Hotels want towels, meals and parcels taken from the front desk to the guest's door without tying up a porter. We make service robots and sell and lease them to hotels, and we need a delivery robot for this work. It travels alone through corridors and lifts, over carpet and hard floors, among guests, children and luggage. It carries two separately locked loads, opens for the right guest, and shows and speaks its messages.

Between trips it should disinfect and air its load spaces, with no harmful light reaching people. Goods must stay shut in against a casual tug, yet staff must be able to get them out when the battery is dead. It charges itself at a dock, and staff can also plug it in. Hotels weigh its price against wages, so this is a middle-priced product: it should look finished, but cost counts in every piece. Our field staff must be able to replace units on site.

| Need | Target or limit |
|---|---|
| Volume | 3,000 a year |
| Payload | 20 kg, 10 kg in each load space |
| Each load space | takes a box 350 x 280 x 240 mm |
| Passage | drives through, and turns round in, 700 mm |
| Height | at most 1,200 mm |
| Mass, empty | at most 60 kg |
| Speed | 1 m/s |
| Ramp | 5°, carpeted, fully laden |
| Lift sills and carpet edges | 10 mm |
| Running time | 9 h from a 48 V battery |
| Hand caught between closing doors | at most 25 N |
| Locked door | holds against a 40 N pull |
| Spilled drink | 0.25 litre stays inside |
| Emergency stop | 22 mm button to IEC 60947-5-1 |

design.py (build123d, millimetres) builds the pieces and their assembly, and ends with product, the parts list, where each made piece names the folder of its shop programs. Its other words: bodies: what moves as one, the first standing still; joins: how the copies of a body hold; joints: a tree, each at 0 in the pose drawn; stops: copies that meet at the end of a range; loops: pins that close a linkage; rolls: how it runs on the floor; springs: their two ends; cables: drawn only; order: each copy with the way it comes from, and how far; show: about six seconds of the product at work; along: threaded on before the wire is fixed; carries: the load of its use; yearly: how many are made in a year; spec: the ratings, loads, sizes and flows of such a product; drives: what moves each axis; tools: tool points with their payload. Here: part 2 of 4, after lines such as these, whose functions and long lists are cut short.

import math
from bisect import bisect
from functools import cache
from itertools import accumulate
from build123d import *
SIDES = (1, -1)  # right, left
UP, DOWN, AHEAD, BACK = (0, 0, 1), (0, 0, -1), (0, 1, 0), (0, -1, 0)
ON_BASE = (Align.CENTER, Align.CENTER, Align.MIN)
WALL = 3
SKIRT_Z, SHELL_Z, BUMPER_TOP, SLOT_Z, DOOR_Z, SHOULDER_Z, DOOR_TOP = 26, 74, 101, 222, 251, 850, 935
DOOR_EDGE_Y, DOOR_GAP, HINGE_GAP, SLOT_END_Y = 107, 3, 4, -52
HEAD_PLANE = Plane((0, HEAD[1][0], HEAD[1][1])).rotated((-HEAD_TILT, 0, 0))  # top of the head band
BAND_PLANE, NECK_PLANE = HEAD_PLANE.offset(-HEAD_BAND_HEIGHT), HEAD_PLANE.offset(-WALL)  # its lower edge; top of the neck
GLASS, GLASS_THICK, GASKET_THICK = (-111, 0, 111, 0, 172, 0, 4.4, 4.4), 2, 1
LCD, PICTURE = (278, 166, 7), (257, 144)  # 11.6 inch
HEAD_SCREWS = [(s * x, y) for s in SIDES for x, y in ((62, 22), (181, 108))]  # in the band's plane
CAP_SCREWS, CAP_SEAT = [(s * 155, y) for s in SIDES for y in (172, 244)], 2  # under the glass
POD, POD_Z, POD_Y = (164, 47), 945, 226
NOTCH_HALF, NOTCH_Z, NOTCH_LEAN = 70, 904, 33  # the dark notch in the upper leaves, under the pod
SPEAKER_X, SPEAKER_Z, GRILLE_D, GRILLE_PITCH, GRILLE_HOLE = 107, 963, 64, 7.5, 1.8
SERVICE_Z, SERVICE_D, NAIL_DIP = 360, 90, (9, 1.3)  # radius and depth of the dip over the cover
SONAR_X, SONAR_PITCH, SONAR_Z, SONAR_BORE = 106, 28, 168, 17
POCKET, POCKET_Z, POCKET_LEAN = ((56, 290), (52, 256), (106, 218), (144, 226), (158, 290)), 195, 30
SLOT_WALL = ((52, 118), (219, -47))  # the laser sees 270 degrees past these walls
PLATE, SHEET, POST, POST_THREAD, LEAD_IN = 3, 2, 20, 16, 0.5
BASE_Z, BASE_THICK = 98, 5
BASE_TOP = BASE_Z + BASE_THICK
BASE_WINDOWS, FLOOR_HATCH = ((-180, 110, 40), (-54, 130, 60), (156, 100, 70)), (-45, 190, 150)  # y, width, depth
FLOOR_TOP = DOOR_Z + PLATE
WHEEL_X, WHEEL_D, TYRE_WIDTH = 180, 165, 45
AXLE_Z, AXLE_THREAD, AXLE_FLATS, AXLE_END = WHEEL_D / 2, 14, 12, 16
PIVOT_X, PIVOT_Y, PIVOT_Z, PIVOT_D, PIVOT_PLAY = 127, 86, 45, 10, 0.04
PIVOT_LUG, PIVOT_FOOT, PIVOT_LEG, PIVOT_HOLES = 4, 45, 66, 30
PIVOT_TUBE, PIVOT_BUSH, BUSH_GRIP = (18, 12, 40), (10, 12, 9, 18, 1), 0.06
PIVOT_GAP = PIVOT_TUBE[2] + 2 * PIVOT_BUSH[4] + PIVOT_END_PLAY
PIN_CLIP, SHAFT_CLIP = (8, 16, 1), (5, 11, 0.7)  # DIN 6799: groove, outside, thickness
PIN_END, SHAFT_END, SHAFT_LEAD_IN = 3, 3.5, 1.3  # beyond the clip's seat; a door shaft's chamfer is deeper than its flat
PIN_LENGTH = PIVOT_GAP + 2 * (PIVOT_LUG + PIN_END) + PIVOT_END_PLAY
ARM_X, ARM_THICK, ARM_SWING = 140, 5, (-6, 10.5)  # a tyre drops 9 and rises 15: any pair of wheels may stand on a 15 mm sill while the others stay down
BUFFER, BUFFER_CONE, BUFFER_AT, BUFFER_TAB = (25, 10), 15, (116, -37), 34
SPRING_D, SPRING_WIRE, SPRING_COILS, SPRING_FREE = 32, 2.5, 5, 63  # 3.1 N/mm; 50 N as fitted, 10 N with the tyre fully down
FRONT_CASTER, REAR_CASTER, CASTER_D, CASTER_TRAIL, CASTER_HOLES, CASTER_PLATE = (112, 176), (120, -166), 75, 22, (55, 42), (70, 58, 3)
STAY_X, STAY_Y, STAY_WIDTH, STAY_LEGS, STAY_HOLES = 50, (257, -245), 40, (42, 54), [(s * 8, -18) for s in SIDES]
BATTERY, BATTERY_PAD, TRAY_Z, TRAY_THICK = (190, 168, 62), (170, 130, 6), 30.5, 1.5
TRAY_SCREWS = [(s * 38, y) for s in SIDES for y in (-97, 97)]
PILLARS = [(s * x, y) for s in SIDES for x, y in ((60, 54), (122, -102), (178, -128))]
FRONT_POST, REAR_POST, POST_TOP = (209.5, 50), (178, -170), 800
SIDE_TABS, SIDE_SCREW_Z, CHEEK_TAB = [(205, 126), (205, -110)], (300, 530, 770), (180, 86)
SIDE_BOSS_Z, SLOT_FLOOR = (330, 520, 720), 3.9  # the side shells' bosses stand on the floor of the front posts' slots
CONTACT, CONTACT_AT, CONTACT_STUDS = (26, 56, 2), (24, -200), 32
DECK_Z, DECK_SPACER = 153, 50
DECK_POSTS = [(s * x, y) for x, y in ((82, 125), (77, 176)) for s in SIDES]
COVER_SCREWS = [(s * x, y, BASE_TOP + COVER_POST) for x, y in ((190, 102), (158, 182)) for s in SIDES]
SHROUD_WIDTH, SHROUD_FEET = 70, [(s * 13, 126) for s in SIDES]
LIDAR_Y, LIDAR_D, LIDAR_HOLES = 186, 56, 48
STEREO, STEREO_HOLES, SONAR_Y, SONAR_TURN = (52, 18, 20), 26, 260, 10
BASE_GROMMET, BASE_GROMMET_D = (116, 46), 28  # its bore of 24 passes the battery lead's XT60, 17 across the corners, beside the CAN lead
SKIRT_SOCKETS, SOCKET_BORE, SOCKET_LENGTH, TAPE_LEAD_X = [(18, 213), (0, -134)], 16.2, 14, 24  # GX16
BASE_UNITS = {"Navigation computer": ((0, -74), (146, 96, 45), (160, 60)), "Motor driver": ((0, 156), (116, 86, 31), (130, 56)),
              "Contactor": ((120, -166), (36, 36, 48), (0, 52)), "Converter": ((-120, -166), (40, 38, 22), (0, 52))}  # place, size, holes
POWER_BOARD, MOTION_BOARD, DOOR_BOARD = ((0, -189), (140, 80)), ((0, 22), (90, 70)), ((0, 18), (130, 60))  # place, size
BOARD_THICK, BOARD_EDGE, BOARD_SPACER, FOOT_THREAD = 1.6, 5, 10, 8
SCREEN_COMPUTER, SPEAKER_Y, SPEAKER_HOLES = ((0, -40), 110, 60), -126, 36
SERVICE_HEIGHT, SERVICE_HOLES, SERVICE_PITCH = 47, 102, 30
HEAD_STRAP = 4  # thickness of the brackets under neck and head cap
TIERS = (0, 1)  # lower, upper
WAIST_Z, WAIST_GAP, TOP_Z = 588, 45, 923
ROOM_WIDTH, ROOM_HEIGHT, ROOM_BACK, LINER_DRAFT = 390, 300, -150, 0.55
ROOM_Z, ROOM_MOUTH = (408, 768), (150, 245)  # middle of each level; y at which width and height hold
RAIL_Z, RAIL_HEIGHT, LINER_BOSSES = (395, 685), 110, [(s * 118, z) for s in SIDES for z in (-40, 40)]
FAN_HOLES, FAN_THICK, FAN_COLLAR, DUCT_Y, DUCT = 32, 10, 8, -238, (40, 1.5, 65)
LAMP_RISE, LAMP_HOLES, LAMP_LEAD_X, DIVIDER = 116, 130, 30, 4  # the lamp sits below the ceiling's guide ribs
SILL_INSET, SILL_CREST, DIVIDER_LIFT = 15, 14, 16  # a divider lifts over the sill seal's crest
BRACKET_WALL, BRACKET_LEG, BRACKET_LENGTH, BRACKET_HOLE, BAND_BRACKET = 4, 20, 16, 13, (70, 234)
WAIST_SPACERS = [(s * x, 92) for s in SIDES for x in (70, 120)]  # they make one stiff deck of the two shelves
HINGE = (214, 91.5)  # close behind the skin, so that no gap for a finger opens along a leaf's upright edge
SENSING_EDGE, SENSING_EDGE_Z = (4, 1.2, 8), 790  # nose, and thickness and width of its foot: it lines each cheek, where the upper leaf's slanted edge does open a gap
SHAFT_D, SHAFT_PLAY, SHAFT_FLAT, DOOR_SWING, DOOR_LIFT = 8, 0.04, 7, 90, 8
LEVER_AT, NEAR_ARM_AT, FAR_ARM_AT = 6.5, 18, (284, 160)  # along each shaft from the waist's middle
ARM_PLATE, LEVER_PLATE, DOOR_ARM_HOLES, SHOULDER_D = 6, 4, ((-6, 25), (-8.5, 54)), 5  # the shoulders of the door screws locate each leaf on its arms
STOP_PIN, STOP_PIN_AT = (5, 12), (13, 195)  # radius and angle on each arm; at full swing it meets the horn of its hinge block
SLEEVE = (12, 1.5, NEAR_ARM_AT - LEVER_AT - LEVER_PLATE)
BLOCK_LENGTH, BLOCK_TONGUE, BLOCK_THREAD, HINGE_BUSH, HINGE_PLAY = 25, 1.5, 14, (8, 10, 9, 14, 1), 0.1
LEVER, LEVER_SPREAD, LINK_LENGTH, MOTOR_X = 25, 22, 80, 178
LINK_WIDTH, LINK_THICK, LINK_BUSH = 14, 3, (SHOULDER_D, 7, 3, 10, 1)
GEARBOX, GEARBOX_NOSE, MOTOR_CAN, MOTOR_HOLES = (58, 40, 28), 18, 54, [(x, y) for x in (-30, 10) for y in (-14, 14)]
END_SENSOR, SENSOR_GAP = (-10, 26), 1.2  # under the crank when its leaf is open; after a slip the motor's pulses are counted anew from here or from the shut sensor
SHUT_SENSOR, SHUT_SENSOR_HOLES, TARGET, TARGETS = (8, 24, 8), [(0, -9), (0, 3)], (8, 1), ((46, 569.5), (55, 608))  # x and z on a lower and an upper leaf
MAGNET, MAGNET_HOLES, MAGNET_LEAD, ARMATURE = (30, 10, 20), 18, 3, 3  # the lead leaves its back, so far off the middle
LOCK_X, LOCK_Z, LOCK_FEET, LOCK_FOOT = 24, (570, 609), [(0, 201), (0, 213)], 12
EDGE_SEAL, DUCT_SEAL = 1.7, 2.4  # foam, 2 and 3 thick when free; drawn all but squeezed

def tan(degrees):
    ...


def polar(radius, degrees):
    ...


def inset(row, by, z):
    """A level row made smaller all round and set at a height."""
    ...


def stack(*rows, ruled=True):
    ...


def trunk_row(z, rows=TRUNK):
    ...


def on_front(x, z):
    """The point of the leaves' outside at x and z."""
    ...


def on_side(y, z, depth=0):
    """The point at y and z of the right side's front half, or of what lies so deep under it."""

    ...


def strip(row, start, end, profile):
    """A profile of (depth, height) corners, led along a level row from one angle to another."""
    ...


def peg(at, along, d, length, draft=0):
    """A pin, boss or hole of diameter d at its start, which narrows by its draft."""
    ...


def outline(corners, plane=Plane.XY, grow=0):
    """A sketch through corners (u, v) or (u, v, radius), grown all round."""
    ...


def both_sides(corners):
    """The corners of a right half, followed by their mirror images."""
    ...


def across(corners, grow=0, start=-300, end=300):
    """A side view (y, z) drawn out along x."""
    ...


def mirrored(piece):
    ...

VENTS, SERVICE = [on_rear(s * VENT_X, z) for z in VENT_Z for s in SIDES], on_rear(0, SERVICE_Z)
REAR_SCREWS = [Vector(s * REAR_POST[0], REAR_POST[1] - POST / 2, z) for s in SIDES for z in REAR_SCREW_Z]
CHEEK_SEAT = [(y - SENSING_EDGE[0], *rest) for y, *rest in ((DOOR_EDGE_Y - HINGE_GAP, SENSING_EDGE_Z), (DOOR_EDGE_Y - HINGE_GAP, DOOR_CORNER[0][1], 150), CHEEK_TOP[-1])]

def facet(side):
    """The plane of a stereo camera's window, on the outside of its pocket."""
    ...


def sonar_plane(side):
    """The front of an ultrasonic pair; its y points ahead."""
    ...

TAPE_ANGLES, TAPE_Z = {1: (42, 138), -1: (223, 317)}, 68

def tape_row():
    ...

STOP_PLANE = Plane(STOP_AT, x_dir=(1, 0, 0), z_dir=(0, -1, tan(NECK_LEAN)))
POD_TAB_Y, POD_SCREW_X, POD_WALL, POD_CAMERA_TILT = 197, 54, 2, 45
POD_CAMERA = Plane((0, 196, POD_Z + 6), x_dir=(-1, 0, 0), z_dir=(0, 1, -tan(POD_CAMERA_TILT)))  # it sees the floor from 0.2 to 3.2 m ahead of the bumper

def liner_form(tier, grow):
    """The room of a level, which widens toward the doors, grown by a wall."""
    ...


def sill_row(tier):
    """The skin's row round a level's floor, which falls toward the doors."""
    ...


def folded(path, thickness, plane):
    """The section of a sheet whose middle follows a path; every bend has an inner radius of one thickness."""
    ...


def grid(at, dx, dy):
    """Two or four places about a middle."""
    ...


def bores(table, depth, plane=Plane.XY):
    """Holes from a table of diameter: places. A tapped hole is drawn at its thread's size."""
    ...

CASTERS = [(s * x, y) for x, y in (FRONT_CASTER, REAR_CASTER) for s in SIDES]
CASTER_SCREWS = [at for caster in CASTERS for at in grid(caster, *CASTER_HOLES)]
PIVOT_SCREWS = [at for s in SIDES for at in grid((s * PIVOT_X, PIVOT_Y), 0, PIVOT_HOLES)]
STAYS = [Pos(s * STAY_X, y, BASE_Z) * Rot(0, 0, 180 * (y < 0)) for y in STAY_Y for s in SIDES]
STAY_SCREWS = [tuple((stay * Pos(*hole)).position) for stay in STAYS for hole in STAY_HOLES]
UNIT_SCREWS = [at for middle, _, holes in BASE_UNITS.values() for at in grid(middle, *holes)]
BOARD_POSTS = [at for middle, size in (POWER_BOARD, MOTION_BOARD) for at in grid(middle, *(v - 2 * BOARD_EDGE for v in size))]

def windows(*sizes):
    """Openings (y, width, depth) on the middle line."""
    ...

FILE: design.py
def post_section():
    """20 series section with 6 mm slots and an M5 core."""
    with BuildSketch() as sketch:
        RectangleRounded(POST, POST, 1.5)
        Circle(2.1, mode=Mode.SUBTRACT)
        slot = outline(both_sides([(3.1, 11), (3.1, 8.2), (5.5, 8.2), (5.5, 6.6), (2.8, SLOT_FLOOR)]))
        with PolarLocations(0, 4):
            add(slot, mode=Mode.SUBTRACT)
    return sketch.sketch


def post(length, cross_holes=()):
    with BuildPart() as part:
        extrude(post_section(), length)
        add([peg((0, 0, 0), UP, 5, POST_THREAD), peg((0, 0, length), DOWN, 5, POST_THREAD)], mode=Mode.SUBTRACT)
        for z, way, d in cross_holes:
            add(peg(Vector(0, 0, z) - Vector(way) * POST, way, d, 2 * POST), mode=Mode.SUBTRACT)
    return part.part


def block_places(tier):
    """Middle of the near and the far hinge block, from the waist's middle."""
    reach = HINGE_PLAY + HINGE_BUSH[4] + BLOCK_LENGTH / 2
    return NEAR_ARM_AT + ARM_PLATE + reach, FAR_ARM_AT[tier] - reach


FRONT_POST_HOLES = [(WAIST_Z - FLOOR_TOP, (1, 0, 0), 4.5), *[(WAIST_Z - FLOOR_TOP + (2 * tier - 1) * at, AHEAD, 4.5) for tier in TIERS for at in block_places(tier)],
                    *[(z - FLOOR_TOP, (1, 0, 0), 3.2) for z in SIDE_BOSS_Z]]
REAR_POST_HOLES = [(WAIST_Z - FLOOR_TOP, AHEAD, 4.5)]


def make_front_post():
    return post(POST_TOP - FLOOR_TOP, FRONT_POST_HOLES)


def make_rear_post():
    return post(POST_TOP - FLOOR_TOP, REAR_POST_HOLES)


def make_pillar():
    return post(DOOR_Z - BASE_TOP)


def buffer_tip(face, angle):
    """The height at rest of a buffer's tip that meets a level face when its arm has swung up by an angle."""
    swing = math.radians(angle)
    return PIVOT_Z + (face - PIVOT_Z - (PIVOT_Y - BUFFER_AT[1]) * math.sin(swing)) / math.cos(swing)


REBOUND_TAB, BUMP_TAB = buffer_tip(BASE_TOP, ARM_SWING[0]) + BUFFER[1], buffer_tip(BASE_Z - BUFFER[1], ARM_SWING[1]) - BUFFER_CONE
SPRING_FITTED = BASE_Z - BUMP_TAB


def make_right_swing_arm():
    """A trailing arm: the hub motor behind the pivot, and at its tail a fork round the base plate, with the spring's seat below it and the rebound buffer above."""
    t, tail, tab_end = ARM_THICK, BUFFER_AT[1] - BUFFER_TAB / 2, BUFFER_AT[0] - BUFFER_TAB / 2
    web, low, high, eye = ARM_X + t / 2, BUMP_TAB + t + 2, REBOUND_TAB - t - 2, PIVOT_TUBE[0] / 2 + t
    side = [(tail, low), (tail, high), (-8, high, 10), (24, AXLE_Z + 18, 30), (PIVOT_Y + eye, PIVOT_Z + 10, 13), (PIVOT_Y + eye, PIVOT_Z - eye, 13), (PIVOT_Y - 10, PIVOT_Z - eye, 30), (-10, low, 20)]
    fork = [(tab_end, BUMP_TAB - t / 2), (web, BUMP_TAB - t / 2), (web, REBOUND_TAB + t / 2), (tab_end, REBOUND_TAB + t / 2)]
    with BuildPart() as part:
        extrude(outline(side, Plane.YZ.offset(ARM_X)), t)
        extrude(folded(fork, t, Plane.XZ.offset(-tail)), -BUFFER_TAB)
        with BuildSketch(Plane.YZ.offset(ARM_X)):
            with Locations((0, AXLE_Z)):  # the axle's flats take the motor's torque
                Circle(AXLE_THREAD / 2 + 0.1)
                Rectangle(20, AXLE_FLATS + 0.2, mode=Mode.INTERSECT)
            with Locations((PIVOT_Y, PIVOT_Z)):
                Circle(PIVOT_TUBE[0] / 2 + 0.1)
        extrude(amount=t, mode=Mode.SUBTRACT)
        add([peg((*BUFFER_AT, z), UP, 6, t) for z in (BUMP_TAB - t, REBOUND_TAB)], mode=Mode.SUBTRACT)
    return part.part


def make_left_swing_arm():
    return mirrored(make_right_swing_arm())


def make_suspension_spring():
    return tube(SPRING_D, SPRING_WIRE, SPRING_FITTED)


def turned(profile):
    """A round piece from its half section (radius, z)."""
    with BuildPart() as part:
        revolve(outline(profile, Plane.XZ), Axis.Z)
    return part.part


def make_pivot_tube():
    outer, bore, length = PIVOT_TUBE
    with BuildPart() as part:
        Cylinder(outer / 2, length, align=ON_BASE)
        Cylinder(bore / 2, length, align=ON_BASE, mode=Mode.SUBTRACT)
        chamfer(part.edges().filter_by(GeomType.CIRCLE), LEAD_IN)
    return part.part


def grooved_shaft(d, length, clip, end, lead_in):
    """A chamfered shaft with a DIN 6799 groove near each end."""
    groove, _, thick = clip
    with BuildPart() as part:
        Cylinder(d / 2, length, align=ON_BASE)
        chamfer(part.edges().filter_by(GeomType.CIRCLE), lead_in)
        for z in (end - thick - 0.05, length - end):
            add(peg((0, 0, z), UP, d + 1, thick + 0.05).cut(peg((0, 0, z), UP, groove, 2)), mode=Mode.SUBTRACT)
    return part.part


def make_pivot_pin():
    return grooved_shaft(PIVOT_D - PIVOT_PLAY, PIN_LENGTH, PIN_CLIP, PIN_END, LEAD_IN)


def make_pivot_bracket():
    """A U of flat bar that hangs under the base plate."""
    t, x = PIVOT_LUG, (PIVOT_GAP + PIVOT_LUG) / 2
    with BuildPart() as part:
        extrude(folded(both_sides([(x, PIVOT_LEG), (x, t / 2)]), t, Plane.XZ), PIVOT_FOOT / 2, both=True)
        add([*bores({5.5: grid((0, 0), 0, PIVOT_HOLES)}, t), peg((-40, 0, BASE_Z - PIVOT_Z), (1, 0, 0), PIVOT_D, 80)], mode=Mode.SUBTRACT)
    return part.part


def make_bumper_stay():
    """Hangs from the base plate close behind the skirt's wall, and takes a blow on the bumper."""
    t, (foot, leg) = BASE_THICK, STAY_LEGS
    with BuildPart() as part:
        extrude(folded([(-foot, -t / 2), (-t / 2, -t / 2), (-t / 2, -leg)], t, Plane.YZ), STAY_WIDTH / 2, both=True)
        add(bores({5.5: STAY_HOLES}, t, Plane.XY.offset(-t)), mode=Mode.SUBTRACT)
    return part.part


def make_battery_tray():
    t, top = TRAY_THICK, BASE_Z - TRAY_Z - TRAY_THICK / 2
    x, y = (BATTERY[0] + t) / 2 + 0.3, (BATTERY[1] + t) / 2 + 0.3
    with BuildPart() as part:
        extrude(folded(both_sides([(y + 22, top), (y, top), (y, t / 2)]), t, Plane.YZ), 72, both=True)
        extrude(folded(both_sides([(x, 18), (x, t / 2)]), t, Plane.XZ), 55, both=True)
        add(bores({5.5: TRAY_SCREWS}, BASE_Z), mode=Mode.SUBTRACT)
    return part.part


def camera_seat(side):
    """The back of a stereo camera."""
    return facet(side).offset(-WALL - 1 - STEREO[2])


def camera_foot(side):
    """The deck under a stereo camera's back; its y points inward."""
    seat = camera_seat(side)
    return Plane((seat.origin.X, seat.origin.Y, DECK_Z + PLATE), x_dir=seat.x_dir, z_dir=UP)


CAMERA_FEET = [tuple(camera_foot(s).from_local_coords((k * STEREO_HOLES / 2, -2)))[:2] for s in SIDES for k in SIDES]
SONAR_FEET = [tuple(sonar_plane(s).from_local_coords((k * SONAR_PITCH / 2, -18)))[:2] for s in SIDES for k in SIDES]
LIDAR_FEET = grid((0, LIDAR_Y), LIDAR_HOLES, LIDAR_HOLES)


def make_camera_bracket():
    seat = Plane((0, 0, camera_seat(1).origin.Z - DECK_Z - PLATE)).rotated((90 - POCKET_LEAN, 0, 0))
    tip = seat.from_local_coords((0, 8, -PLATE / 2))
    with BuildPart() as part:
        extrude(folded([(6, PLATE / 2), (tip.Y - (tip.Z - PLATE / 2) * tan(POCKET_LEAN), PLATE / 2), (tip.Y, tip.Z)], PLATE, Plane.YZ), 20, both=True)
        add(bores({3: grid((0, -2), STEREO_HOLES, 0)}, PLATE) + bores({3.4: grid((0, 0), STEREO_HOLES, 0), 10: [(0, 0)]}, PLATE, seat.offset(-PLATE)), mode=Mode.SUBTRACT)
    return part.part


def make_slot_shroud():
    """Stands on the deck and closes the base cover's gap behind the laser."""
    t, wall, riser = PLATE, SLOT_WALL[0][1] - 2 * WALL, LIDAR_Y - 42
    foot, step = DECK_Z + 1.5 * t, SLOT_Z - WALL - 1 - t / 2
    with BuildPart() as part:
        extrude(folded([(riser - 25, foot), (riser, foot), (riser, step), (wall, step), (wall, DOOR_Z - 3)], t, Plane.YZ), SHROUD_WIDTH / 2, both=True)
        add(bores({3: SHROUD_FEET}, t, Plane.XY.offset(DECK_Z + t)), mode=Mode.SUBTRACT)
    return part.part


def make_sensor_deck():
    with BuildPart() as part:
        extrude(outline(both_sides([(96, 113, 8), (96, 170, 20), (134, 215, 15), (134, 246, 6), (60, 258, 40)])), PLATE)
        add(bores({4.5: DECK_POSTS, 3.4: CAMERA_FEET + SHROUD_FEET + SONAR_FEET + LIDAR_FEET}, PLATE), mode=Mode.SUBTRACT)
    return part.part


def make_charging_contact():
    with BuildPart() as part:
        with BuildSketch():
            RectangleRounded(*CONTACT[:2], 6)
        extrude(amount=CONTACT[2])
        add(bores({4: grid((0, 0), 0, CONTACT_STUDS)}, CONTACT[2]), mode=Mode.SUBTRACT)
    return part.part


# ================================================================ cabinet
def motor_y(tier):
    return HINGE[1] + (2 * tier - 1) * math.sqrt(LINK_LENGTH**2 - (HINGE[0] - MOTOR_X) ** 2)


# Each bracket's back, and the way its legs point.
SHELF_BRACKETS = [(Vector(s * x, y, WAIST_Z), Vector(s * u, v)) for x, y, u, v in ((FRONT_POST[0] - POST / 2, FRONT_POST[1], -1, 0), (REAR_POST[0], REAR_POST[1] + POST / 2, 0, 1), (*BAND_BRACKET, 0, -1)) for s in SIDES]
SHELF_SCREWS = [tuple(at + way * BRACKET_HOLE)[:2] for at, way in SHELF_BRACKETS]


def shut_sensor(tier):
    """Where a shut sensor lies on its shelf; it looks at the steel target beside the leaf's meeting edge."""
    x, y, _ = on_front(*TARGETS[tier])
    return Vector(x, y - WALL - TARGET[1] - SENSOR_GAP - SHUT_SENSOR[1] / 2)


def lock_face():
    """The inside of the shut leaves, where the magnets hold them; its z points ahead and its y up."""
    x = LOCK_X + 0.4 * MAGNET[0]
    low, high = (on_front(x, z) - (x, WALL, 0) for z in LOCK_Z)
    return Plane((low + high) / 2, x_dir=(-1, 0, 0), z_dir=(high - low).cross(Vector(1, 0, 0)))


LOCK_BACK, LOCK_RISE = lock_face().offset(-ARMATURE - MAGNET[2] - PLATE), (LOCK_Z[1] - LOCK_Z[0]) / 2
LOCKS = [(-side * LOCK_X, (2 * tier - 1) * LOCK_RISE) for tier in TIERS for side in SIDES]
MAGNET_SCREWS = [at for lock in LOCKS for at in grid(lock, MAGNET_HOLES, 0)]


def make_lock_bracket():
    """A U between the shelves, with two wings that carry the four magnets; their leads lie in open slots."""
    t, middle = PLATE, LOCK_BACK.offset(PLATE / 2)
    knees = [(middle.origin.Y + (z - middle.origin.Z) * middle.y_dir.Y / middle.y_dir.Z, z) for z in (WAIST_Z - s * (WAIST_GAP - t) / 2 for s in SIDES)]
    root, tip, top, slot, toe = LOCK_FOOT / 2 + t, LOCK_X + MAGNET[0] / 2, LOCK_RISE + MAGNET[1] / 2, LOCK_RISE - MAGNET_LEAD - 3, LOCK_FEET[0][1] - 6
    wing = [(root, 12, 1), (root, top, 1), (LOCK_X - 3, top, 1), (LOCK_X - 3, slot, 2), (LOCK_X + 3, slot, 2), (LOCK_X + 3, top, 1), (tip, top, 1)]
    with BuildPart() as part:
        extrude(folded([(toe, knees[0][1]), *knees, (toe, knees[1][1])], t, Plane.YZ), LOCK_FOOT / 2, both=True)
        extrude(outline(both_sides(wing + [(u, -v, r) for u, v, r in reversed(wing)]), LOCK_BACK), t)
        add(bores({3.4: MAGNET_SCREWS}, t, LOCK_BACK) + bores({4: LOCK_FEET}, WAIST_GAP, Plane.XY.offset(WAIST_Z - WAIST_GAP / 2)), mode=Mode.SUBTRACT)
    return part.part


def make_shelf_plate():
    """One lies under the door drives and one over them; each has the holes for both."""
    drives = [(MOTOR_X + x, motor_y(tier) + y) for tier in TIERS for x, y in [*MOTOR_HOLES, END_SENSOR]]
    sensors = [tuple(shut_sensor(tier) + hole) for tier in TIERS for hole in SHUT_SENSOR_HOLES]
    notch = LOCK_X + MAGNET[0] / 2 + 1.5
    with BuildPart() as part:
        extrude(outline(both_sides([(186, -159, 3), (186, -135, 10), (193, -120, 10), (193, 199, 50), (134, 242, 120), (notch, 249, 1), (notch, LOCK_BACK.origin.Y - 5, 2)])), SHEET)
        add(bores({4.5: SHELF_SCREWS + LOCK_FEET, 5.5: WAIST_SPACERS, 3.4: both_sides(drives + sensors)}, SHEET), mode=Mode.SUBTRACT)
        add(bores({10: both_sides([(MOTOR_X - LEVER, motor_y(tier)) for tier in TIERS])}, SHEET), mode=Mode.SUBTRACT)  # the crank pins come out here, with the leaves part open
    return part.part


def make_waist_spacer():
    return post(WAIST_GAP)


def make_shelf_bracket():
    half = WAIST_GAP / 2
    with BuildPart() as part:
        extrude(outline(both_sides([(half, 0), (half, BRACKET_LEG), (half - BRACKET_WALL, BRACKET_LEG), (half - BRACKET_WALL, BRACKET_WALL)])), BRACKET_LENGTH / 2, both=True)
        add([peg((-half, BRACKET_HOLE, 0), (1, 0, 0), 4, WAIST_GAP), peg((0, 0, 0), AHEAD, 4, BRACKET_WALL)], mode=Mode.SUBTRACT)
    return part.part


RAIL_SCREWS = [(s * REAR_POST[0], z) for s in SIDES for z in (-40, 40)]
DOOR_BOARD_POSTS = grid(DOOR_BOARD[0], *(v - 2 * BOARD_EDGE for v in DOOR_BOARD[1]))
SERVICE_SCREWS = grid((0, SERVICE_Z - RAIL_Z[0]), SERVICE_HOLES, 0)


def make_back_rail():
    with BuildPart() as part:
        with BuildSketch():
            RectangleRounded(2 * REAR_POST[0] + 16, RAIL_HEIGHT, 4)
            with GridLocations(270, 0, 2, 1):
                RectangleRounded(50, 44, 8, mode=Mode.SUBTRACT)
        extrude(amount=PLATE)
        add(bores({4.5: RAIL_SCREWS + LINER_BOSSES, 3.4: SERVICE_SCREWS, 4.2: DOOR_BOARD_POSTS}, PLATE), mode=Mode.SUBTRACT)
    return part.part


def make_service_bracket():
    t = PLATE
    with BuildPart() as part:
        extrude(folded(both_sides([(SERVICE_HOLES / 2 + 8, t / 2), (38, t / 2), (38, SERVICE_HEIGHT - t / 2)]), t, Plane.XZ), 14, both=True)
        with BuildSketch():
            with Locations((-SERVICE_PITCH / 2, 0)):  # rocker switch
                Rectangle(19.2, 12.9)
            with Locations((SERVICE_PITCH / 2, 0)):  # GX16 socket
                Circle(SOCKET_BORE / 2)
        extrude(amount=SERVICE_HEIGHT, mode=Mode.SUBTRACT)
        add(bores({3: grid((0, 0), SERVICE_HOLES, 0)}, t), mode=Mode.SUBTRACT)
    return part.part


HEAD_BRACKET_TOP = [tuple(HEAD_PLANE.from_local_coords((0, y, CAP_SEAT - HEAD_STRAP / 2)))[1:] for y in (CAP_SCREWS[0][1] - 14, CAP_SCREWS[1][1] + 14)]
HEAD_FEET = both_sides([(CAP_SCREWS[0][0], HEAD_BRACKET_TOP[0][0] - 13), (CAP_SCREWS[0][0], HEAD_BRACKET_TOP[1][0] + 13)])
NECK_SEAT = NECK_PLANE.offset(-WALL)
NECK_FEET = [(x, NECK_SEAT.from_local_coords((x, y)).Y + 26) for x, y in HEAD_SCREWS]
TOP_UNIT_SCREWS = [at for s in SIDES for at in grid((s * SPEAKER_X, SPEAKER_Y), SPEAKER_HOLES, 0)] + grid(*SCREEN_COMPUTER)
POD_SCREWS, POD_CAMERA_SCREWS = grid((0, POD_Z), 2 * POD_SCREW_X, 0), grid((0, 0), STEREO_HOLES, 0)

def make_top_plate():
    """The head's floor. It stands on the posts by a rear wall and two legs; in front two tabs carry the pod, and a slanted tongue its camera."""
    t, top, foot = SHEET, TOP_Z + SHEET / 2, POST_TOP + SHEET / 2
    back, leg = REAR_POST[1] + POST / 2 + t, FRONT_POST[0] - POST / 2 + t / 2
    tip = POD_CAMERA.from_local_coords((0, 9, -t / 2))
    with BuildPart() as rear:
        extrude(folded([(back - 22, foot), (back, foot), (back, top), (back + 20, top)], t, Plane.YZ), 190, both=True)
        extrude(outline(both_sides([(186, POST_TOP - 1), (186, 828), (120, 905), (120, TOP_Z + 9)]), Plane.XZ), 200, mode=Mode.INTERSECT)
        extrude(outline(both_sides([(85, 835, 10), (85, 903, 10)]), Plane.XZ), 200, mode=Mode.SUBTRACT)
    with BuildPart() as part:
        extrude(folded(both_sides([(leg + 17, foot), (leg, foot), (leg, top)]), t, Plane.XZ), -100)
        add(across([(38, POST_TOP - 1), (72, POST_TOP - 1), (72, TOP_Z + 9), (48, TOP_Z + 9), (48, 880), (38, 850)]), mode=Mode.INTERSECT)
        add(rear.part)
        extrude(outline(both_sides([(120, back + 6), (150, back + 12, 10), (188, -100, 20), (188, 120, 20), (150, 163, 20)]), Plane.XY.offset(TOP_Z)), t)
        for x, z in POD_SCREWS:
            extrude(folded([(150, top), (POD_TAB_Y - t / 2, top), (POD_TAB_Y - t / 2, z + 8)], t, Plane.YZ.offset(x)), 9, both=True)
        extrude(folded([(150, top), (tip.Y - (tip.Z - top) * tan(POD_CAMERA_TILT), top), (tip.Y, tip.Z)], t, Plane.YZ), STEREO[0] / 2, both=True)
        add(bores({4.5: HEAD_FEET + NECK_FEET, 3.4: TOP_UNIT_SCREWS, 5.4: both_sides([CHEEK_TAB])}, t, Plane.XY.offset(TOP_Z)), mode=Mode.SUBTRACT)
        add(bores({5.5: both_sides([FRONT_POST, REAR_POST])}, t, Plane.XY.offset(POST_TOP)), mode=Mode.SUBTRACT)
        add(bores({3.8: POD_SCREWS}, t, Plane.XZ.offset(-POD_TAB_Y)) + bores({3.4: POD_CAMERA_SCREWS, 10: [(0, 0)]}, t, POD_CAMERA.offset(-t)), mode=Mode.SUBTRACT)
    return part.part


def make_head_bracket():
    (rear, front), foot = HEAD_BRACKET_TOP, TOP_Z + SHEET + HEAD_STRAP / 2
    with BuildPart() as part:
        extrude(folded([(rear[0] - 21, foot), (rear[0], foot), rear, front, (front[0], foot), (front[0] + 21, foot)], HEAD_STRAP, Plane.YZ), 10, both=True)
        add(bores({4: [(0, y) for _, y in HEAD_FEET[:2]]}, HEAD_STRAP, Plane.XY.offset(TOP_Z + SHEET)), mode=Mode.SUBTRACT)
        add(bores({4: [(0, y) for _, y in CAP_SCREWS[:2]]}, HEAD_STRAP, HEAD_PLANE.offset(CAP_SEAT - HEAD_STRAP)), mode=Mode.SUBTRACT)
    return part.part


def neck_bracket(k):
    screw_y, foot_y, foot = HEAD_SCREWS[k][1], NECK_FEET[k][1], TOP_Z + SHEET + HEAD_STRAP / 2
    tip, knee = (tuple(NECK_SEAT.from_local_coords((0, screw_y + y, -HEAD_STRAP / 2)))[1:] for y in (-7, 13))
    with BuildPart() as part:
        extrude(folded([tip, knee, (knee[0], foot), (foot_y + 8, foot)], HEAD_STRAP, Plane.YZ), 7, both=True)
        add(bores({4: [(0, foot_y)]}, HEAD_STRAP, Plane.XY.offset(TOP_Z + SHEET)) + bores({4: [(0, screw_y)]}, HEAD_STRAP, NECK_SEAT.offset(-HEAD_STRAP)), mode=Mode.SUBTRACT)
    return part.part


def make_rear_neck_bracket():
    return neck_bracket(0)


def make_side_neck_bracket():
    return neck_bracket(1)


def divider(tier):
    """Stands in a liner's grooves and makes two compartments of one; it reaches to the sill, and the shut leaves keep it in."""
    back = ROOM_HEIGHT / 2 - (ROOM_MOUTH[1] - ROOM_BACK) * tan(LINER_DRAFT)
    low, middle, high = (round(trunk_row(ROOM_Z[tier] + h)[2] - 14 - ROOM_BACK) for h in (-ROOM_HEIGHT / 2, 60, ROOM_HEIGHT / 2))
    floor, top = -back - (low - 12) * tan(LINER_DRAFT), back - DIVIDER_LIFT
    notch = LAMP_RISE - DIVIDER_LIFT - 9  # stays below the lamp when the divider is lifted
    front = [(low - 12, floor, 6), (low, floor + 30, 6), *[(middle, 60, 300)] * tier, (high, top + high * tan(LINER_DRAFT), 10)]
    with BuildPart() as part:
        extrude(outline([(0.3, -back, 10), *front, (24, top, 4), (24, notch, 4), (0.3, notch, 4)]), DIVIDER)
        add(bores({25: [(middle - 30, 0)]}, DIVIDER), mode=Mode.SUBTRACT)  # for a finger
    return part.part


def make_lower_divider():
    return divider(0)


def make_upper_divider():
    return divider(1)


def make_screen_gasket():
    with BuildPart() as part:
        with BuildSketch():
            RectangleRounded(334, 212, 58)
            RectangleRounded(LCD[0] + 3, LCD[1] + 5, 3, mode=Mode.SUBTRACT)
        extrude(amount=GASKET_THICK)
    return part.part


# ================================================================ door drives
LEVER_ANGLE = 180 + DOOR_SWING / 2
THROWS = [polar(LEVER, LEVER_ANGLE + (2 * tier - 1) * LEVER_SPREAD) for tier in TIERS]  # from a crank's or lever's axis to its pin
SHAFT_START = LEVER_AT - SHAFT_END


def flatted(play=0, angle=0):
    """The section of an 8 mm shaft with one flat, which faces the angle."""
    with BuildSketch(Plane.XY.rotated((0, 0, angle))) as sketch:
        Circle((SHAFT_D + play) / 2)
        with Locations((SHAFT_FLAT + play / 2, 0)):
            Rectangle(SHAFT_D, SHAFT_D, mode=Mode.SUBTRACT)
    return sketch.sketch


def shaft_sizes(tier):
    """A door shaft's length, and the lengths of its near and far flat."""
    return FAR_ARM_AT[tier] + ARM_PLATE + SHAFT_END - SHAFT_START, NEAR_ARM_AT + ARM_PLATE + 0.5 - SHAFT_START, ARM_PLATE + SHAFT_END + 0.5


def door_shaft(tier):
    length, near, far = shaft_sizes(tier)
    with BuildPart() as part:
        add(grooved_shaft(SHAFT_D - SHAFT_PLAY, length, SHAFT_CLIP, SHAFT_END, SHAFT_LEAD_IN))
        for z, flat in ((0, near), (length - far, far)):
            with Locations((SHAFT_FLAT, 0, z)):
                Box(SHAFT_D, SHAFT_D, flat, align=ON_BASE, mode=Mode.SUBTRACT)
    return part.part


def make_lower_door_shaft():
    return door_shaft(0)


def make_upper_door_shaft():
    return door_shaft(1)


def tube(d, wall, length):
    with BuildPart() as part:
        Cylinder(d / 2, length, align=ON_BASE)
        Cylinder(d / 2 - wall, length, align=ON_BASE, mode=Mode.SUBTRACT)
    return part.part


def make_shaft_sleeve():
    return tube(*SLEEVE)


def make_vent_duct():
    return tube(*DUCT)


BLOCK_SLOT, BLOCK_BACK = FRONT_POST[0] - HINGE[0], FRONT_POST[1] + POST / 2 - HINGE[1]


def block_section():
    """A tongue on its back lies in the post's slot, and the horn on its front stops the open leaf."""
    back = both_sides([(-POST / 2, BLOCK_BACK, 0.5), (-2.95, BLOCK_BACK), (-2.95, BLOCK_BACK - BLOCK_TONGUE, 0.5)])
    radius, angle = STOP_PIN_AT[0], STOP_PIN_AT[1] - DOOR_SWING
    tip, root = (polar(radius + k, angle) + polar((STOP_PIN[0] + BUSH_GRIP) / 2, angle - 90) for k in (3.5, -6))
    horn = [(7, 4, 20), (3.5, tip.Y, 1.5), (tip.X, tip.Y, 1), (root.X, root.Y, 1.5)]
    return outline([*[(BLOCK_SLOT + x, *rest) for x, *rest in back], *horn, (-7, 6, 5), (-7, -10, 4), (BLOCK_SLOT - POST / 2, -22, 4)])


def make_hinge_block():
    with BuildPart() as part:
        extrude(block_section(), BLOCK_LENGTH / 2, both=True)
        Cylinder(HINGE_BUSH[1] / 2, BLOCK_LENGTH, mode=Mode.SUBTRACT)
        chamfer(part.edges().filter_by(GeomType.CIRCLE).filter_by(lambda edge: edge.is_closed), 0.3)
        add(peg((BLOCK_SLOT, BLOCK_BACK - BLOCK_TONGUE, 0), AHEAD, 4, BLOCK_THREAD), mode=Mode.SUBTRACT)
        add(peg((BLOCK_SLOT, BLOCK_BACK - BLOCK_TONGUE, 0), AHEAD, 3.3, BLOCK_THREAD + 3), mode=Mode.SUBTRACT)
    return part.part


def make_door_arm():
    """A goose neck that reaches round the side shell's edge when the leaf is open, and never enters the room."""
    corners = [(7, -6.3, 6.9), (-18.8, -10, 6.5), (-18.8, 26, 20), (-14, 59.5, 5), (-3.5, 59.5, 5), (1, 19, 3), (-12.5, 19, 6), (-12.5, 5.2, 1.2), (7, 8, 6.9)]
    with BuildPart() as part:
        extrude(outline(corners), ARM_PLATE)
        extrude(flatted(0.1, LEVER_ANGLE), ARM_PLATE, mode=Mode.SUBTRACT)
        add(bores({4: DOOR_ARM_HOLES, STOP_PIN[0]: [tuple(polar(*STOP_PIN_AT))]}, ARM_PLATE), mode=Mode.SUBTRACT)
    return part.part


def make_door_lever():
    """Of its two holes a lower drive takes the leading one, and an upper drive the other."""
    eyes = [tuple(polar(LEVER, s * LEVER_SPREAD)) for s in SIDES]
    with BuildPart() as part:
        extrude(outline([(-8, -6.2, 7.5), (LEVER + 4.7, -17.8, 6.5), (LEVER + 4.7, 17.8, 6.5), (-8, 6.2, 7.5)]), LEVER_PLATE)
        extrude(flatted(0.1), LEVER_PLATE, mode=Mode.SUBTRACT)
        add(bores({4: eyes}, LEVER_PLATE), mode=Mode.SUBTRACT)
    return part.part


def make_door_crank():
    """The same stamping as the lever."""
    return make_door_lever()


def make_door_link():
    eyes = grid((0, 0), LINK_LENGTH, 0)
    with BuildPart() as part:
        with BuildSketch():
            SlotCenterToCenter(LINK_LENGTH, LINK_WIDTH)
        extrude(amount=LINK_THICK)
        add(bores({LINK_BUSH[1]: eyes}, LINK_THICK), mode=Mode.SUBTRACT)
    return part.part


# ================================================================ circuit boards
def board(size):
    with BuildPart() as part:
        with BuildSketch():
            Rectangle(*size)
        extrude(amount=BOARD_THICK)
        add(bores({3.2: grid((0, 0), *(v - 2 * BOARD_EDGE for v in size))}, BOARD_THICK), mode=Mode.SUBTRACT)
    return part.part


def make_power_board():
    return board(POWER_BOARD[1])


def make_motion_board():
    return board(MOTION_BOARD[1])


def make_door_board():
    return board(DOOR_BOARD[1])


# ================================================================ bought parts
HEADS = {"ISO7380": {3: (5.7, 1.65, 2), 4: (7.6, 2.2, 2.5), 5: (9.5, 2.75, 3), 6: (10.5, 3.3, 4)}, "ISO7380-2": {4: (9.4, 2.2, 2.5)}, "ISO4762": {4: (7, 4, 3)},
         "TAPPING": {2.9: (5.5, 2.4, 0), 3.5: (6.6, 2.9, 0), 4.2: (8, 3.5, 0)}}  # diameter, height, key


def screw(standard, d, length):
    across_head, height, key = HEADS[standard][d]
    r, tip = across_head / 2, (0.1 * d, 0.8 * d) if standard == "TAPPING" else (0.38 * d, 0.12 * d)
    head = [(r, 0.9 * height), (0.9 * r, height)] if standard == "ISO4762" else [(r, 0.25 * height), (0.8 * r, 0.65 * height), (0.5 * r, height)]
    with BuildPart() as part:
        add(turned([(0, -length), (tip[0], -length), (d / 2, tip[1] - length), (d / 2, 0), (r, 0), *head, (0, height)]))
        with BuildSketch(Plane.XY.offset(height)):
            if key:
                RegularPolygon(key / 2, 6, major_radius=False)
            else:
                with PolarLocations(0, 2, angular_range=180):
                    Rectangle(0.9 * r, 0.2 * d)
        extrude(amount=-0.55 * height, mode=Mode.SUBTRACT)
    return part.part


def hexagon(flats, height, bore=0, depth=0, stud=(0, 0)):
    """A nut, a standoff or a hexagon bolt: bore and depth from the top, stud (diameter, length) below."""
    with BuildPart() as part:
        with BuildSketch():
            RegularPolygon(flats / 2, 6, major_radius=False)
        extrude(amount=height)
        if bore:
            add(peg((0, 0, height), DOWN, bore, depth or height), mode=Mode.SUBTRACT)
        if stud[0]:
            add(peg((0, 0, 0), DOWN, *stud))
    return part.part


def flanged(bore, d, length, flange, thick):
    """A bush or ring whose flange stands on z = 0 and whose shank lies below."""
    return turned([(bore / 2, -length), (d / 2, -length), (d / 2, 0), (flange / 2, 0), (flange / 2, thick), (bore / 2, thick)])


def bush(bore, seat, *rest):
    return flanged(bore, seat + BUSH_GRIP, *rest)


def e_clip(groove, d, thick):
    with BuildPart() as part:
        add(tube(d, (d - groove) / 2, thick))
        Box(d, 0.85 * groove, 3, align=(Align.MIN, Align.CENTER, Align.CENTER), mode=Mode.SUBTRACT)
    return part.part


def slot_nut():
    """For the 6 mm slot; z = 0 is the post's face. Its sprung ball bears on the slot's floor and keeps it where it is set."""
    with BuildPart() as part:
        extrude(outline(both_sides([(2.9, -0.6), (2.9, -1.8), (5, -1.8), (5, -3.4), (3.2, -5.2)]), Plane.YZ.offset(-5)), 13)
        Cylinder(2, 12, mode=Mode.SUBTRACT)
        with Locations((5, 0, SLOT_FLOOR - POST / 2 + 1.5)):
            Sphere(1.5)
    return part.part


def round_socket():
    """GX16; z = 0 is the panel's face."""
    return turned([(0, -SOCKET_LENGTH), (8, -SOCKET_LENGTH), (8, 0), (9.5, 0), (9.5, 3), (6.5, 3), (6.5, -7), (0, -7)])


def grommet(d, t):
    r = d / 2
    return turned([(r - 2, -1.5, 0.5), (r - 0.2, -1.5), (r + 0.8, 0), (r, 0), (r, t), (r + 2.5, t), (r + 2.5, t + 1.5, 1), (r - 2, t + 1.5, 1)])


def case(size, feet=(), sockets=(), radius=3):
    """A bought unit's housing on z = 0, with M3 holes underneath and keyed sockets (x, y, z, width, depth, height)."""
    with BuildPart() as part:
        with BuildSketch():
            RectangleRounded(*size[:2], radius)
        extrude(amount=size[2])
        for socket in sockets:
            with Locations(socket[:3]):
                Box(*socket[3:])
        if feet:
            add(bores({3: feet}, FOOT_THREAD), mode=Mode.SUBTRACT)
    return part.part


def base_unit(name, sockets, fins=0, air=0):
    """A cased unit with a flange for M4 screws."""
    _, size, holes = BASE_UNITS[name]
    with BuildPart() as part:
        add(case(size, sockets=sockets))
        Box(max(size[0], holes[0] + 12), max(size[1] - 8, holes[1] + 12), 2, align=ON_BASE)
        add(bores({4.5: grid((0, 0), *holes)}, 2), mode=Mode.SUBTRACT)
        if air:
            Box(size[0] - 20, size[1], air, align=ON_BASE, mode=Mode.SUBTRACT)
        if fins:
            with Locations((0, 0, size[2])), GridLocations(8, 0, fins, 1):
                Box(5, size[1], 14, mode=Mode.SUBTRACT)
    return part.part


# The hub motor lies along z, which points outward; z = 0 is the swing arm's outer face.
HUB_MIDDLE = WHEEL_X - ARM_X - ARM_THICK
HUB_BEARINGS = (HUB_MIDDLE - 22, HUB_MIDDLE + 9)


def make_hub_stator():
    near, far = HUB_BEARINGS
    with BuildPart() as part:
        with BuildSketch():
            Circle(AXLE_THREAD / 2)
            Rectangle(AXLE_FLATS, 20, mode=Mode.INTERSECT)
        extrude(amount=-AXLE_END)
        add(turned([(0, 0), (10, 0), (10, near), (7.5, near), (7.5, near + 11), (10, near + 11), (10, HUB_MIDDLE - 2), (32, HUB_MIDDLE - 2), (32, HUB_MIDDLE - 16, 3), (49, HUB_MIDDLE - 16, 3),
                    (49, HUB_MIDDLE - 12), (53, HUB_MIDDLE - 12), (53, HUB_MIDDLE + 12), (49, HUB_MIDDLE + 12), (49, HUB_MIDDLE + 16, 3), (32, HUB_MIDDLE + 16, 3), (32, HUB_MIDDLE + 2),
                    (10, HUB_MIDDLE + 2), (10, far), (7.5, far), (7.5, far + 11), (0, far + 11)]))
        add(peg((0, 0, -AXLE_END), UP, 7.5, AXLE_END + HUB_MIDDLE), mode=Mode.SUBTRACT)
    return part.part


def make_hub_rotor():
    near, far = HUB_BEARINGS
    low, high = HUB_MIDDLE - TYRE_WIDTH / 2, HUB_MIDDLE + TYRE_WIDTH / 2
    return turned([(10.5, low - 2), (22, low - 2), (25, low), (64, low, 1), (64, high, 1), (0, high), (0, far + 11.5), (14, far + 11.5), (14, far + 11), (17.5, far + 11), (17.5, far), (22, far), (22, high - 3),
                   (57, high - 3), (57, low + 3), (22, low + 3), (22, near + 11), (17.5, near + 11), (17.5, near), (14, near), (14, near - 0.5), (10.5, near - 0.5)])


def make_tyre():
    low, high = HUB_MIDDLE - TYRE_WIDTH / 2, HUB_MIDDLE + TYRE_WIDTH / 2
    return turned([(64, low), (WHEEL_D / 2, low, 9), (WHEEL_D / 2, high, 9), (64, high)])


# A caster's origin lies on the floor under its swivel.
def make_caster_plate():
    with BuildPart() as part:
        with BuildSketch(Plane.XY.offset(BASE_Z)):
            RectangleRounded(*CASTER_PLATE[:2], 6)
        extrude(amount=-CASTER_PLATE[2])
        add(peg((0, 0, BASE_Z), DOWN, 38, 12))
        add(bores({6.5: grid((0, 0), *CASTER_HOLES)}, BASE_Z) + [peg((0, 0, BASE_Z - 20), UP, 20.1, 16)], mode=Mode.SUBTRACT)
    return part.part


def make_caster_fork():
    axle, top = (-CASTER_TRAIL, CASTER_D / 2), BASE_Z - 12
    with BuildPart() as part:
        extrude(outline([(16, top - 4), (16, 60, 20), (axle[0] + 8, 20, 10), (axle[0] - 20, 26, 12), (axle[0] - 14, 66, 20), (-16, top - 4)], Plane.YZ), 6.5, both=True)
        add([peg((0, 0, top), DOWN, 38, 8), peg((0, 0, top), UP, 20, 7.9)])
        add(peg((-7, *axle), (1, 0, 0), 8.1, 14), mode=Mode.SUBTRACT)
    return part.part


def make_caster_wheel():
    half = [(4, 7), (CASTER_D / 2, 7, 2), (CASTER_D / 2, 24, 6), (28, 24), (26, 20), (10, 20), (8, 24), (0, 24)]
    return turned(half + [(r, -z, *radius) for r, z, *radius in reversed(half)])


def make_buffer():
    return turned([(0, -5), (3, -5), (3, 0), (BUFFER[0] / 2, 0), (BUFFER[0] / 2, BUFFER[1] - 1.5, 2), (1, BUFFER[1]), (0, BUFFER[1])])


def make_cone_buffer():
    return turned([(0, -5), (3, -5), (3, 0), (BUFFER[0] / 2, 0), (BUFFER[0] / 2, 4), (7, BUFFER_CONE - 1.2, 3), (1, BUFFER_CONE), (0, BUFFER_CONE)])


def make_lidar():
    with BuildPart() as part:
        add(case((62, 62, 60), grid((0, 0), LIDAR_HOLES, LIDAR_HOLES), [(0, -34, 16, 16, 8, 12)], 8))
        Cylinder(LIDAR_D / 2, DOOR_Z - 3 - DECK_Z - PLATE, align=ON_BASE)
        fillet(part.edges().sort_by(Axis.Z)[-1], 3)
    return part.part


def make_stereo_camera():
    with BuildPart() as part:
        add(case(STEREO, grid((0, 0), STEREO_HOLES, 0)))
        with Locations((0, 0, STEREO[2])), GridLocations(15, 0, 3, 1):
            Cylinder(3.5, 2, mode=Mode.SUBTRACT)
    return part.part


def make_sonar():
    with BuildPart() as part:
        add(case((48, 20, 24), grid((0, 0), SONAR_PITCH, 0)))
        add([peg((x, 8, 12), AHEAD, 16, 10) for x, _ in grid((0, 0), SONAR_PITCH, 0)])
    return part.part


def make_door_motor():
    length, width, height = GEARBOX
    with BuildPart() as part:
        with BuildSketch(), Locations((GEARBOX_NOSE - length / 2, 0)):
            RectangleRounded(length, width, 4)
        extrude(amount=height)
        add(peg((GEARBOX_NOSE - length, 0, height / 2), (-1, 0, 0), height - 1, MOTOR_CAN))
        add([*bores({3: MOTOR_HOLES}, FOOT_THREAD), peg((0, 0, height), DOWN, SHAFT_D + 0.1, 20)], mode=Mode.SUBTRACT)
    return part.part


def make_motor_shaft():
    with BuildPart() as part:
        extrude(flatted(), LEVER_PLATE - 0.2)
        add(peg((0, 0, 0), DOWN, SHAFT_D, 21.4))
        add(peg((0, 0, LEVER_PLATE), DOWN, 4, 10), mode=Mode.SUBTRACT)
    return part.part


def shoulder_screw(shoulder, length):
    r = (SHOULDER_D - SHAFT_PLAY) / 2
    with BuildPart() as part:
        add(turned([(0, -length), (2, -length), (2, 0), (r, 0), (r, shoulder), (4.5, shoulder), (4.5, shoulder + 3), (0, shoulder + 3)]))
        with BuildSketch(Plane.XY.offset(shoulder + 1)):
            RegularPolygon(1.25, 6, major_radius=False)
        extrude(amount=2, mode=Mode.SUBTRACT)
    return part.part


def make_fan():
    with BuildPart() as part:
        with BuildSketch():
            RectangleRounded(40, 40, 3)
            Circle(18.5, mode=Mode.SUBTRACT)
            Circle(10)
            with PolarLocations(14.2, 7):
                Rectangle(10, 5)
        extrude(amount=FAN_THICK)
        add(bores({3.3: grid((0, 0), FAN_HOLES, FAN_HOLES)}, FAN_THICK), mode=Mode.SUBTRACT)
    return part.part


def make_screen_glass():
    """The cover glass is one pane; its clear middle is drawn with the display."""
    with BuildPart() as part:
        add(stack(inset(GLASS, 0, -GLASS_THICK), GLASS))
        Box(*PICTURE, 10, mode=Mode.SUBTRACT)
    return part.part


def make_display():
    with BuildPart() as part:
        with Locations((0, 0, -GLASS_THICK - LCD[2])):
            Box(*LCD, align=ON_BASE)
            Box(*PICTURE, LCD[2] + GLASS_THICK, align=ON_BASE)
    return part.part


def make_stop_button():
    return turned([(0, -38), (10.5, -38), (10.5, -14), (11, -14), (11, 2), (14, 2), (14, 7), (9, 7), (9, 14), (16, 14), (16, 23, 3), (8, 25, 10), (0, 25)])


def make_stop_guard():
    return turned([(11.15, 0), (25, 0, 2), (26, 16), (24, 16), (23, 2), (11.15, 2)])


def tape_switch(way):
    return strip(tape_row(), *TAPE_ANGLES[way], ((0.22, -8), (-5, -8), (-5, 8), (-0.32, 8)))


def sill_seal(tier):
    """Stuck on the liner's floor from wall to wall: its crest makes a tray that holds 0.3 litre nose down on the ramp, and its lip lies on the leaves."""
    profile = ((SILL_INSET, 0), (SILL_INSET + 9, 0), (SILL_INSET + 3, SILL_CREST), (SILL_INSET + 1, SILL_CREST), (SILL_INSET + 1, 5.5), (2.6, 7.2), (2.4, 6), (SILL_INSET - 1, 4))
    with BuildPart() as part:
        add(strip(sill_row(tier), 30, 150, profile))
        add(liner_form(tier, 0), mode=Mode.INTERSECT)
    return part.part


def notch_seal(side):
    """Stuck behind an upper leaf's notch, which it closes up to the pod, above the room's ceiling."""
    levels = (NOTCH_Z - 8, POD_Z - POD[1] / 2)
    sections = []
    for k in range(7):
        x = side * k * (NOTCH_HALF + 20) / 6
        low, high = (on_front(x, z) for z in levels)
        sections.append(Wire.make_polygon([point - (0, WALL + depth, 0) for point, depth in ((low, 0), (high, 0), (high, 3), (low, 3))]))
    return Solid.make_loft(sections)


def sensing_edge():
    """A soft nose on the right cheek's edge, with a foot that is stuck behind it. Its hollow and its two conductors are left out."""
    nose, thick, foot = SENSING_EDGE
    profile = ((0, 0), (nose - 1, 0), (nose, 1), (nose, WALL), (nose - 1, WALL + thick), (-foot, WALL + thick), (-foot, WALL), (0, WALL))
    seat = FilletPolyline([corner[:2] for corner in CHEEK_SEAT], radius=CHEEK_SEAT[1][2]).wire()
    return Solid.make_loft([Wire.make_polygon([on_side(y + ahead, z, depth) for ahead, depth in profile]) for y, z, _ in (seat @ (k / 15) for k in range(16))])


def make_hatch_seal():
    """A foam dam round the hatch, 6 thick when free, which the lower liner presses to about 4; drawn all but squeezed."""
    y, width, depth = FLOOR_HATCH
    with BuildPart() as part:
        extrude(windows((y, width + 18, depth + 18)), 5)
        extrude(windows((y, width + 2, depth + 2)), 5, mode=Mode.SUBTRACT)
        add(Pos(0, 0, 0.2 - FLOOR_TOP) * liner_form(0, WALL), mode=Mode.SUBTRACT)
    return part.part


def edge_seal(bottom, top):
    """A foam strip on a leaf's meeting edge; each of a pair is squeezed by a quarter."""
    face = [(trunk_row(z)[2], z) for z in (bottom + (top - bottom) * k / 10 for k in range(11))]
    with BuildPart() as part:
        with BuildSketch(Plane.YZ):
            with BuildLine():
                outer = Spline([(y - 0.4, z) for y, z in face])
                inner = Spline([(y - WALL + 0.1, z) for y, z in face])
                Line(outer @ 0, inner @ 0)
                Line(outer @ 1, inner @ 1)
            make_face()
        extrude(amount=EDGE_SEAL / 2, both=True)
    return part.part


def rubber_pad(d, height):
    return turned([(0, 0), (d / 2, 0), (0.42 * d, -height), (0, -height)])


def make_speaker():
    mouth, inward = (0, -40, 33), -STOP_PLANE.z_dir
    with BuildPart() as part:
        add(case((60, 30, 68), grid((0, 0), SPEAKER_HOLES, 0)))
        add(peg(mouth, inward, 56, 16).fuse(peg(mouth, inward, 36, 36)))
        add(peg(mouth, inward, 50, 8, 60), mode=Mode.SUBTRACT)
    return part.part


def make_cable_saddle():
    """Drawn latched, as a closed loop."""
    with BuildPart() as part:
        with BuildSketch(Plane.XZ), Locations((0, 19)):
            RectangleRounded(26, 38, 3)
            RectangleRounded(23, 34, 2, mode=Mode.SUBTRACT)
        extrude(amount=4, both=True)
        Box(26, 16, 1.5, align=ON_BASE)
    return part.part


# ================================================================ places
def at(point, way=UP, x=None):
    return Plane(point, x_dir=x, z_dir=way).location


def at_height(places, z, way=UP):
    return [at((*place[:2], z), way, (1, 0, 0)) for place in places]


DOORS = [(tier, side) for tier in TIERS for side in SIDES]


def from_waist(tier, side, place, distance, angle=0, way=1):
    """A place in a door drive: distance counts from the waist's middle toward that door, and so does z."""
    x, y, out = *tuple(place)[:2], 2 * tier - 1
    return at((side * x, y, WAIST_Z + out * distance), (0, 0, out * way), (side * math.cos(math.radians(angle)), math.sin(math.radians(angle)), 0))


def on_motor(tier, side, distance, offset=(0, 0), angle=0, way=1):
    return from_waist(tier, side, (MOTOR_X + offset[0], motor_y(tier) + offset[1]), distance, angle, way)


def behind_leaves(x, z):
    """A place on the inside of each leaf of a level, near the meeting edge."""
    places = []
    for u in (x, -x):
        out = (on_front(u, z + 1) - on_front(u, z - 1)).cross(on_front(u + 1, z) - on_front(u - 1, z)).normalized()
        places.append(at(on_front(u, z) - out * WALL, out))
    return places


def lifted(places, by):
    return [place * Pos(0, 0, by) for place in places]


WASHER = 0.8
POST_BACK, WAIST = REAR_POST[1] - POST / 2, WAIST_GAP / 2
HUBS = [at((s * (ARM_X + ARM_THICK), 0, AXLE_Z), (s, 0, 0), UP) for s in SIDES]
PIVOTS = [at((s * PIVOT_X, PIVOT_Y, PIVOT_Z), (k, 0, 0), UP) for s in SIDES for k in SIDES]
RAILS = [at((0, POST_BACK, z), BACK, (1, 0, 0)) for z in RAIL_Z]
SERVICE_PANEL = at((0, POST_BACK - PLATE, SERVICE_Z), BACK, (1, 0, 0))
RAIL_NUTS = [rail * Pos(*place) * Rot(0, 0, 90) for rail in RAILS for place in RAIL_SCREWS]
SIDE_NUTS = [at((s * (REAR_POST[0] + POST / 2), REAR_POST[1], z), (s, 0, 0), UP) for s in SIDES for z in SIDE_SCREW_Z]
REAR_NUTS = [at(place, BACK, UP) for place in REAR_SCREWS]
BLOCKS = [(side * HINGE[0], HINGE[1], WAIST_Z + (2 * tier - 1) * distance) for tier, side in DOORS for distance in block_places(tier)]
LEVER_PINS = [from_waist(tier, side, THROWS[tier] + HINGE, LEVER_AT + LEVER_PLATE) for tier, side in DOORS]
MOTOR_PINS = [on_motor(tier, side, LEVER_AT + LEVER_PLATE, tuple(THROWS[tier])) for tier, side in DOORS]
MEETING_EDGES = [Pos(s * (DOOR_GAP - EDGE_SEAL) / 2, 0) for s in SIDES]
DIVIDERS = [at((-DIVIDER / 2, ROOM_BACK, z), (1, 0, 0), AHEAD) for z in ROOM_Z]
FANS = [at((vent.X, ROOM_BACK - WALL - FAN_COLLAR, vent.Z), BACK, (1, 0, 0)) for vent in VENTS]
LAMPS = [at((0, ROOM_BACK, z + LAMP_RISE), AHEAD, (-1, 0, 0)) for z in ROOM_Z]
STUDS = [place for contact in both_sides([CONTACT_AT]) for place in grid(contact, 0, CONTACT_STUDS)]
POSTS = both_sides([FRONT_POST, REAR_POST])

PLACES = {
    "Pillar": at_height(PILLARS, BASE_TOP),
    "Pillar foot screw": at_height(PILLARS, BASE_Z, DOWN),
    "Pillar top screw": at_height(PILLARS, FLOOR_TOP),
    "Base grommet": at_height([BASE_GROMMET], BASE_Z),
    "Skirt socket": at_height(SKIRT_SOCKETS, BASE_Z, DOWN),
    "Skirt socket nut": at_height(SKIRT_SOCKETS, BASE_TOP),
    "Bumper stay": STAYS,
    "Stay screw": at_height(STAY_SCREWS, BASE_Z - BASE_THICK, DOWN),
    "Caster plate": at_height(CASTERS, 0),
    "Caster fork": at_height(CASTERS, 0),
    "Caster wheel": [at((x, y - CASTER_TRAIL, CASTER_D / 2), (1, 0, 0)) for x, y in CASTERS],
    "Caster screw": at_height(CASTER_SCREWS, BASE_Z - CASTER_PLATE[2], DOWN),
    "Pivot bracket": at_height(both_sides([(PIVOT_X, PIVOT_Y)]), BASE_Z, DOWN),
    "Pivot bracket screw": at_height(PIVOT_SCREWS, BASE_Z - PIVOT_LUG, DOWN),
    "Pivot tube": lifted(PIVOTS[::2], -PIVOT_TUBE[2] / 2),
    "Pivot bush": lifted(PIVOTS, PIVOT_TUBE[2] / 2),
    "Pivot pin": lifted(PIVOTS[::2], -PIN_LENGTH / 2),
    "Pivot clip": lifted(PIVOTS, PIN_LENGTH / 2 - PIN_END),
    "Hub stator": HUBS,
    "Hub encoder": lifted(HUBS, HUB_MIDDLE - 6),
    "Hub rotor": HUBS,
    "Hub magnets": lifted(HUBS, HUB_MIDDLE - 12),
    "Tyre": HUBS,
    "Hub bearing inner": [hub * Pos(0, 0, z) for hub in HUBS for z in HUB_BEARINGS],
    "Hub bearing outer": [hub * Pos(0, 0, z) for hub in HUBS for z in HUB_BEARINGS],
    "Axle washer": lifted(HUBS, -ARM_THICK - 2.5),
    "Axle nut": lifted(HUBS, -ARM_THICK - 9.5),
    "Rebound buffer": at_height(both_sides([BUFFER_AT]), REBOUND_TAB, DOWN),
    "Bump buffer": at_height(both_sides([BUFFER_AT]), BUMP_TAB),
    "Spring buffer": at_height(both_sides([BUFFER_AT]), BASE_Z, DOWN),  # it centres the spring's upper end, as the bump buffer does the lower

    "Suspension spring": at_height(both_sides([BUFFER_AT]), BUMP_TAB),
    "Tray screw": at_height(TRAY_SCREWS, BASE_Z - TRAY_THICK, DOWN),
    "Unit screw": at_height(UNIT_SCREWS, BASE_TOP + 2),
    "Board standoff": at_height(BOARD_POSTS, BASE_TOP),
    "Board screw": at_height(BOARD_POSTS, BASE_TOP + BOARD_SPACER + BOARD_THICK),
    "Base standoff": at_height(DECK_POSTS, BASE_TOP),
    "Cover standoff": at_height(COVER_SCREWS, BASE_TOP),
    "Cover foot screw": at_height(COVER_SCREWS, BASE_Z, DOWN),
    "Deck screw": at_height(DECK_POSTS, DECK_Z + PLATE),
    "Cover screw": [Pos(x, y, z + WALL) for x, y, z in COVER_SCREWS],
    "Camera bracket": [camera_foot(s).location for s in SIDES],
    "Stereo camera": [camera_seat(s).location for s in SIDES],
    "Camera screw": [camera_seat(s).location * Pos(x, 0, -PLATE) * Rot(180, 0, 0) for s in SIDES for x, _ in grid((0, 0), STEREO_HOLES, 0)],
    "Sonar": [sonar_plane(s).location * Pos(0, -18, -12) for s in SIDES],
    "Deck bracket screw": at_height(CAMERA_FEET + SHROUD_FEET, DECK_Z, DOWN),
    "Sensor screw": at_height(SONAR_FEET + LIDAR_FEET, DECK_Z, DOWN),
    "Front post": at_height(both_sides([FRONT_POST]), FLOOR_TOP),
    "Rear post": at_height(both_sides([REAR_POST]), FLOOR_TOP),
    "Post foot screw": at_height(POSTS, DOOR_Z, DOWN),
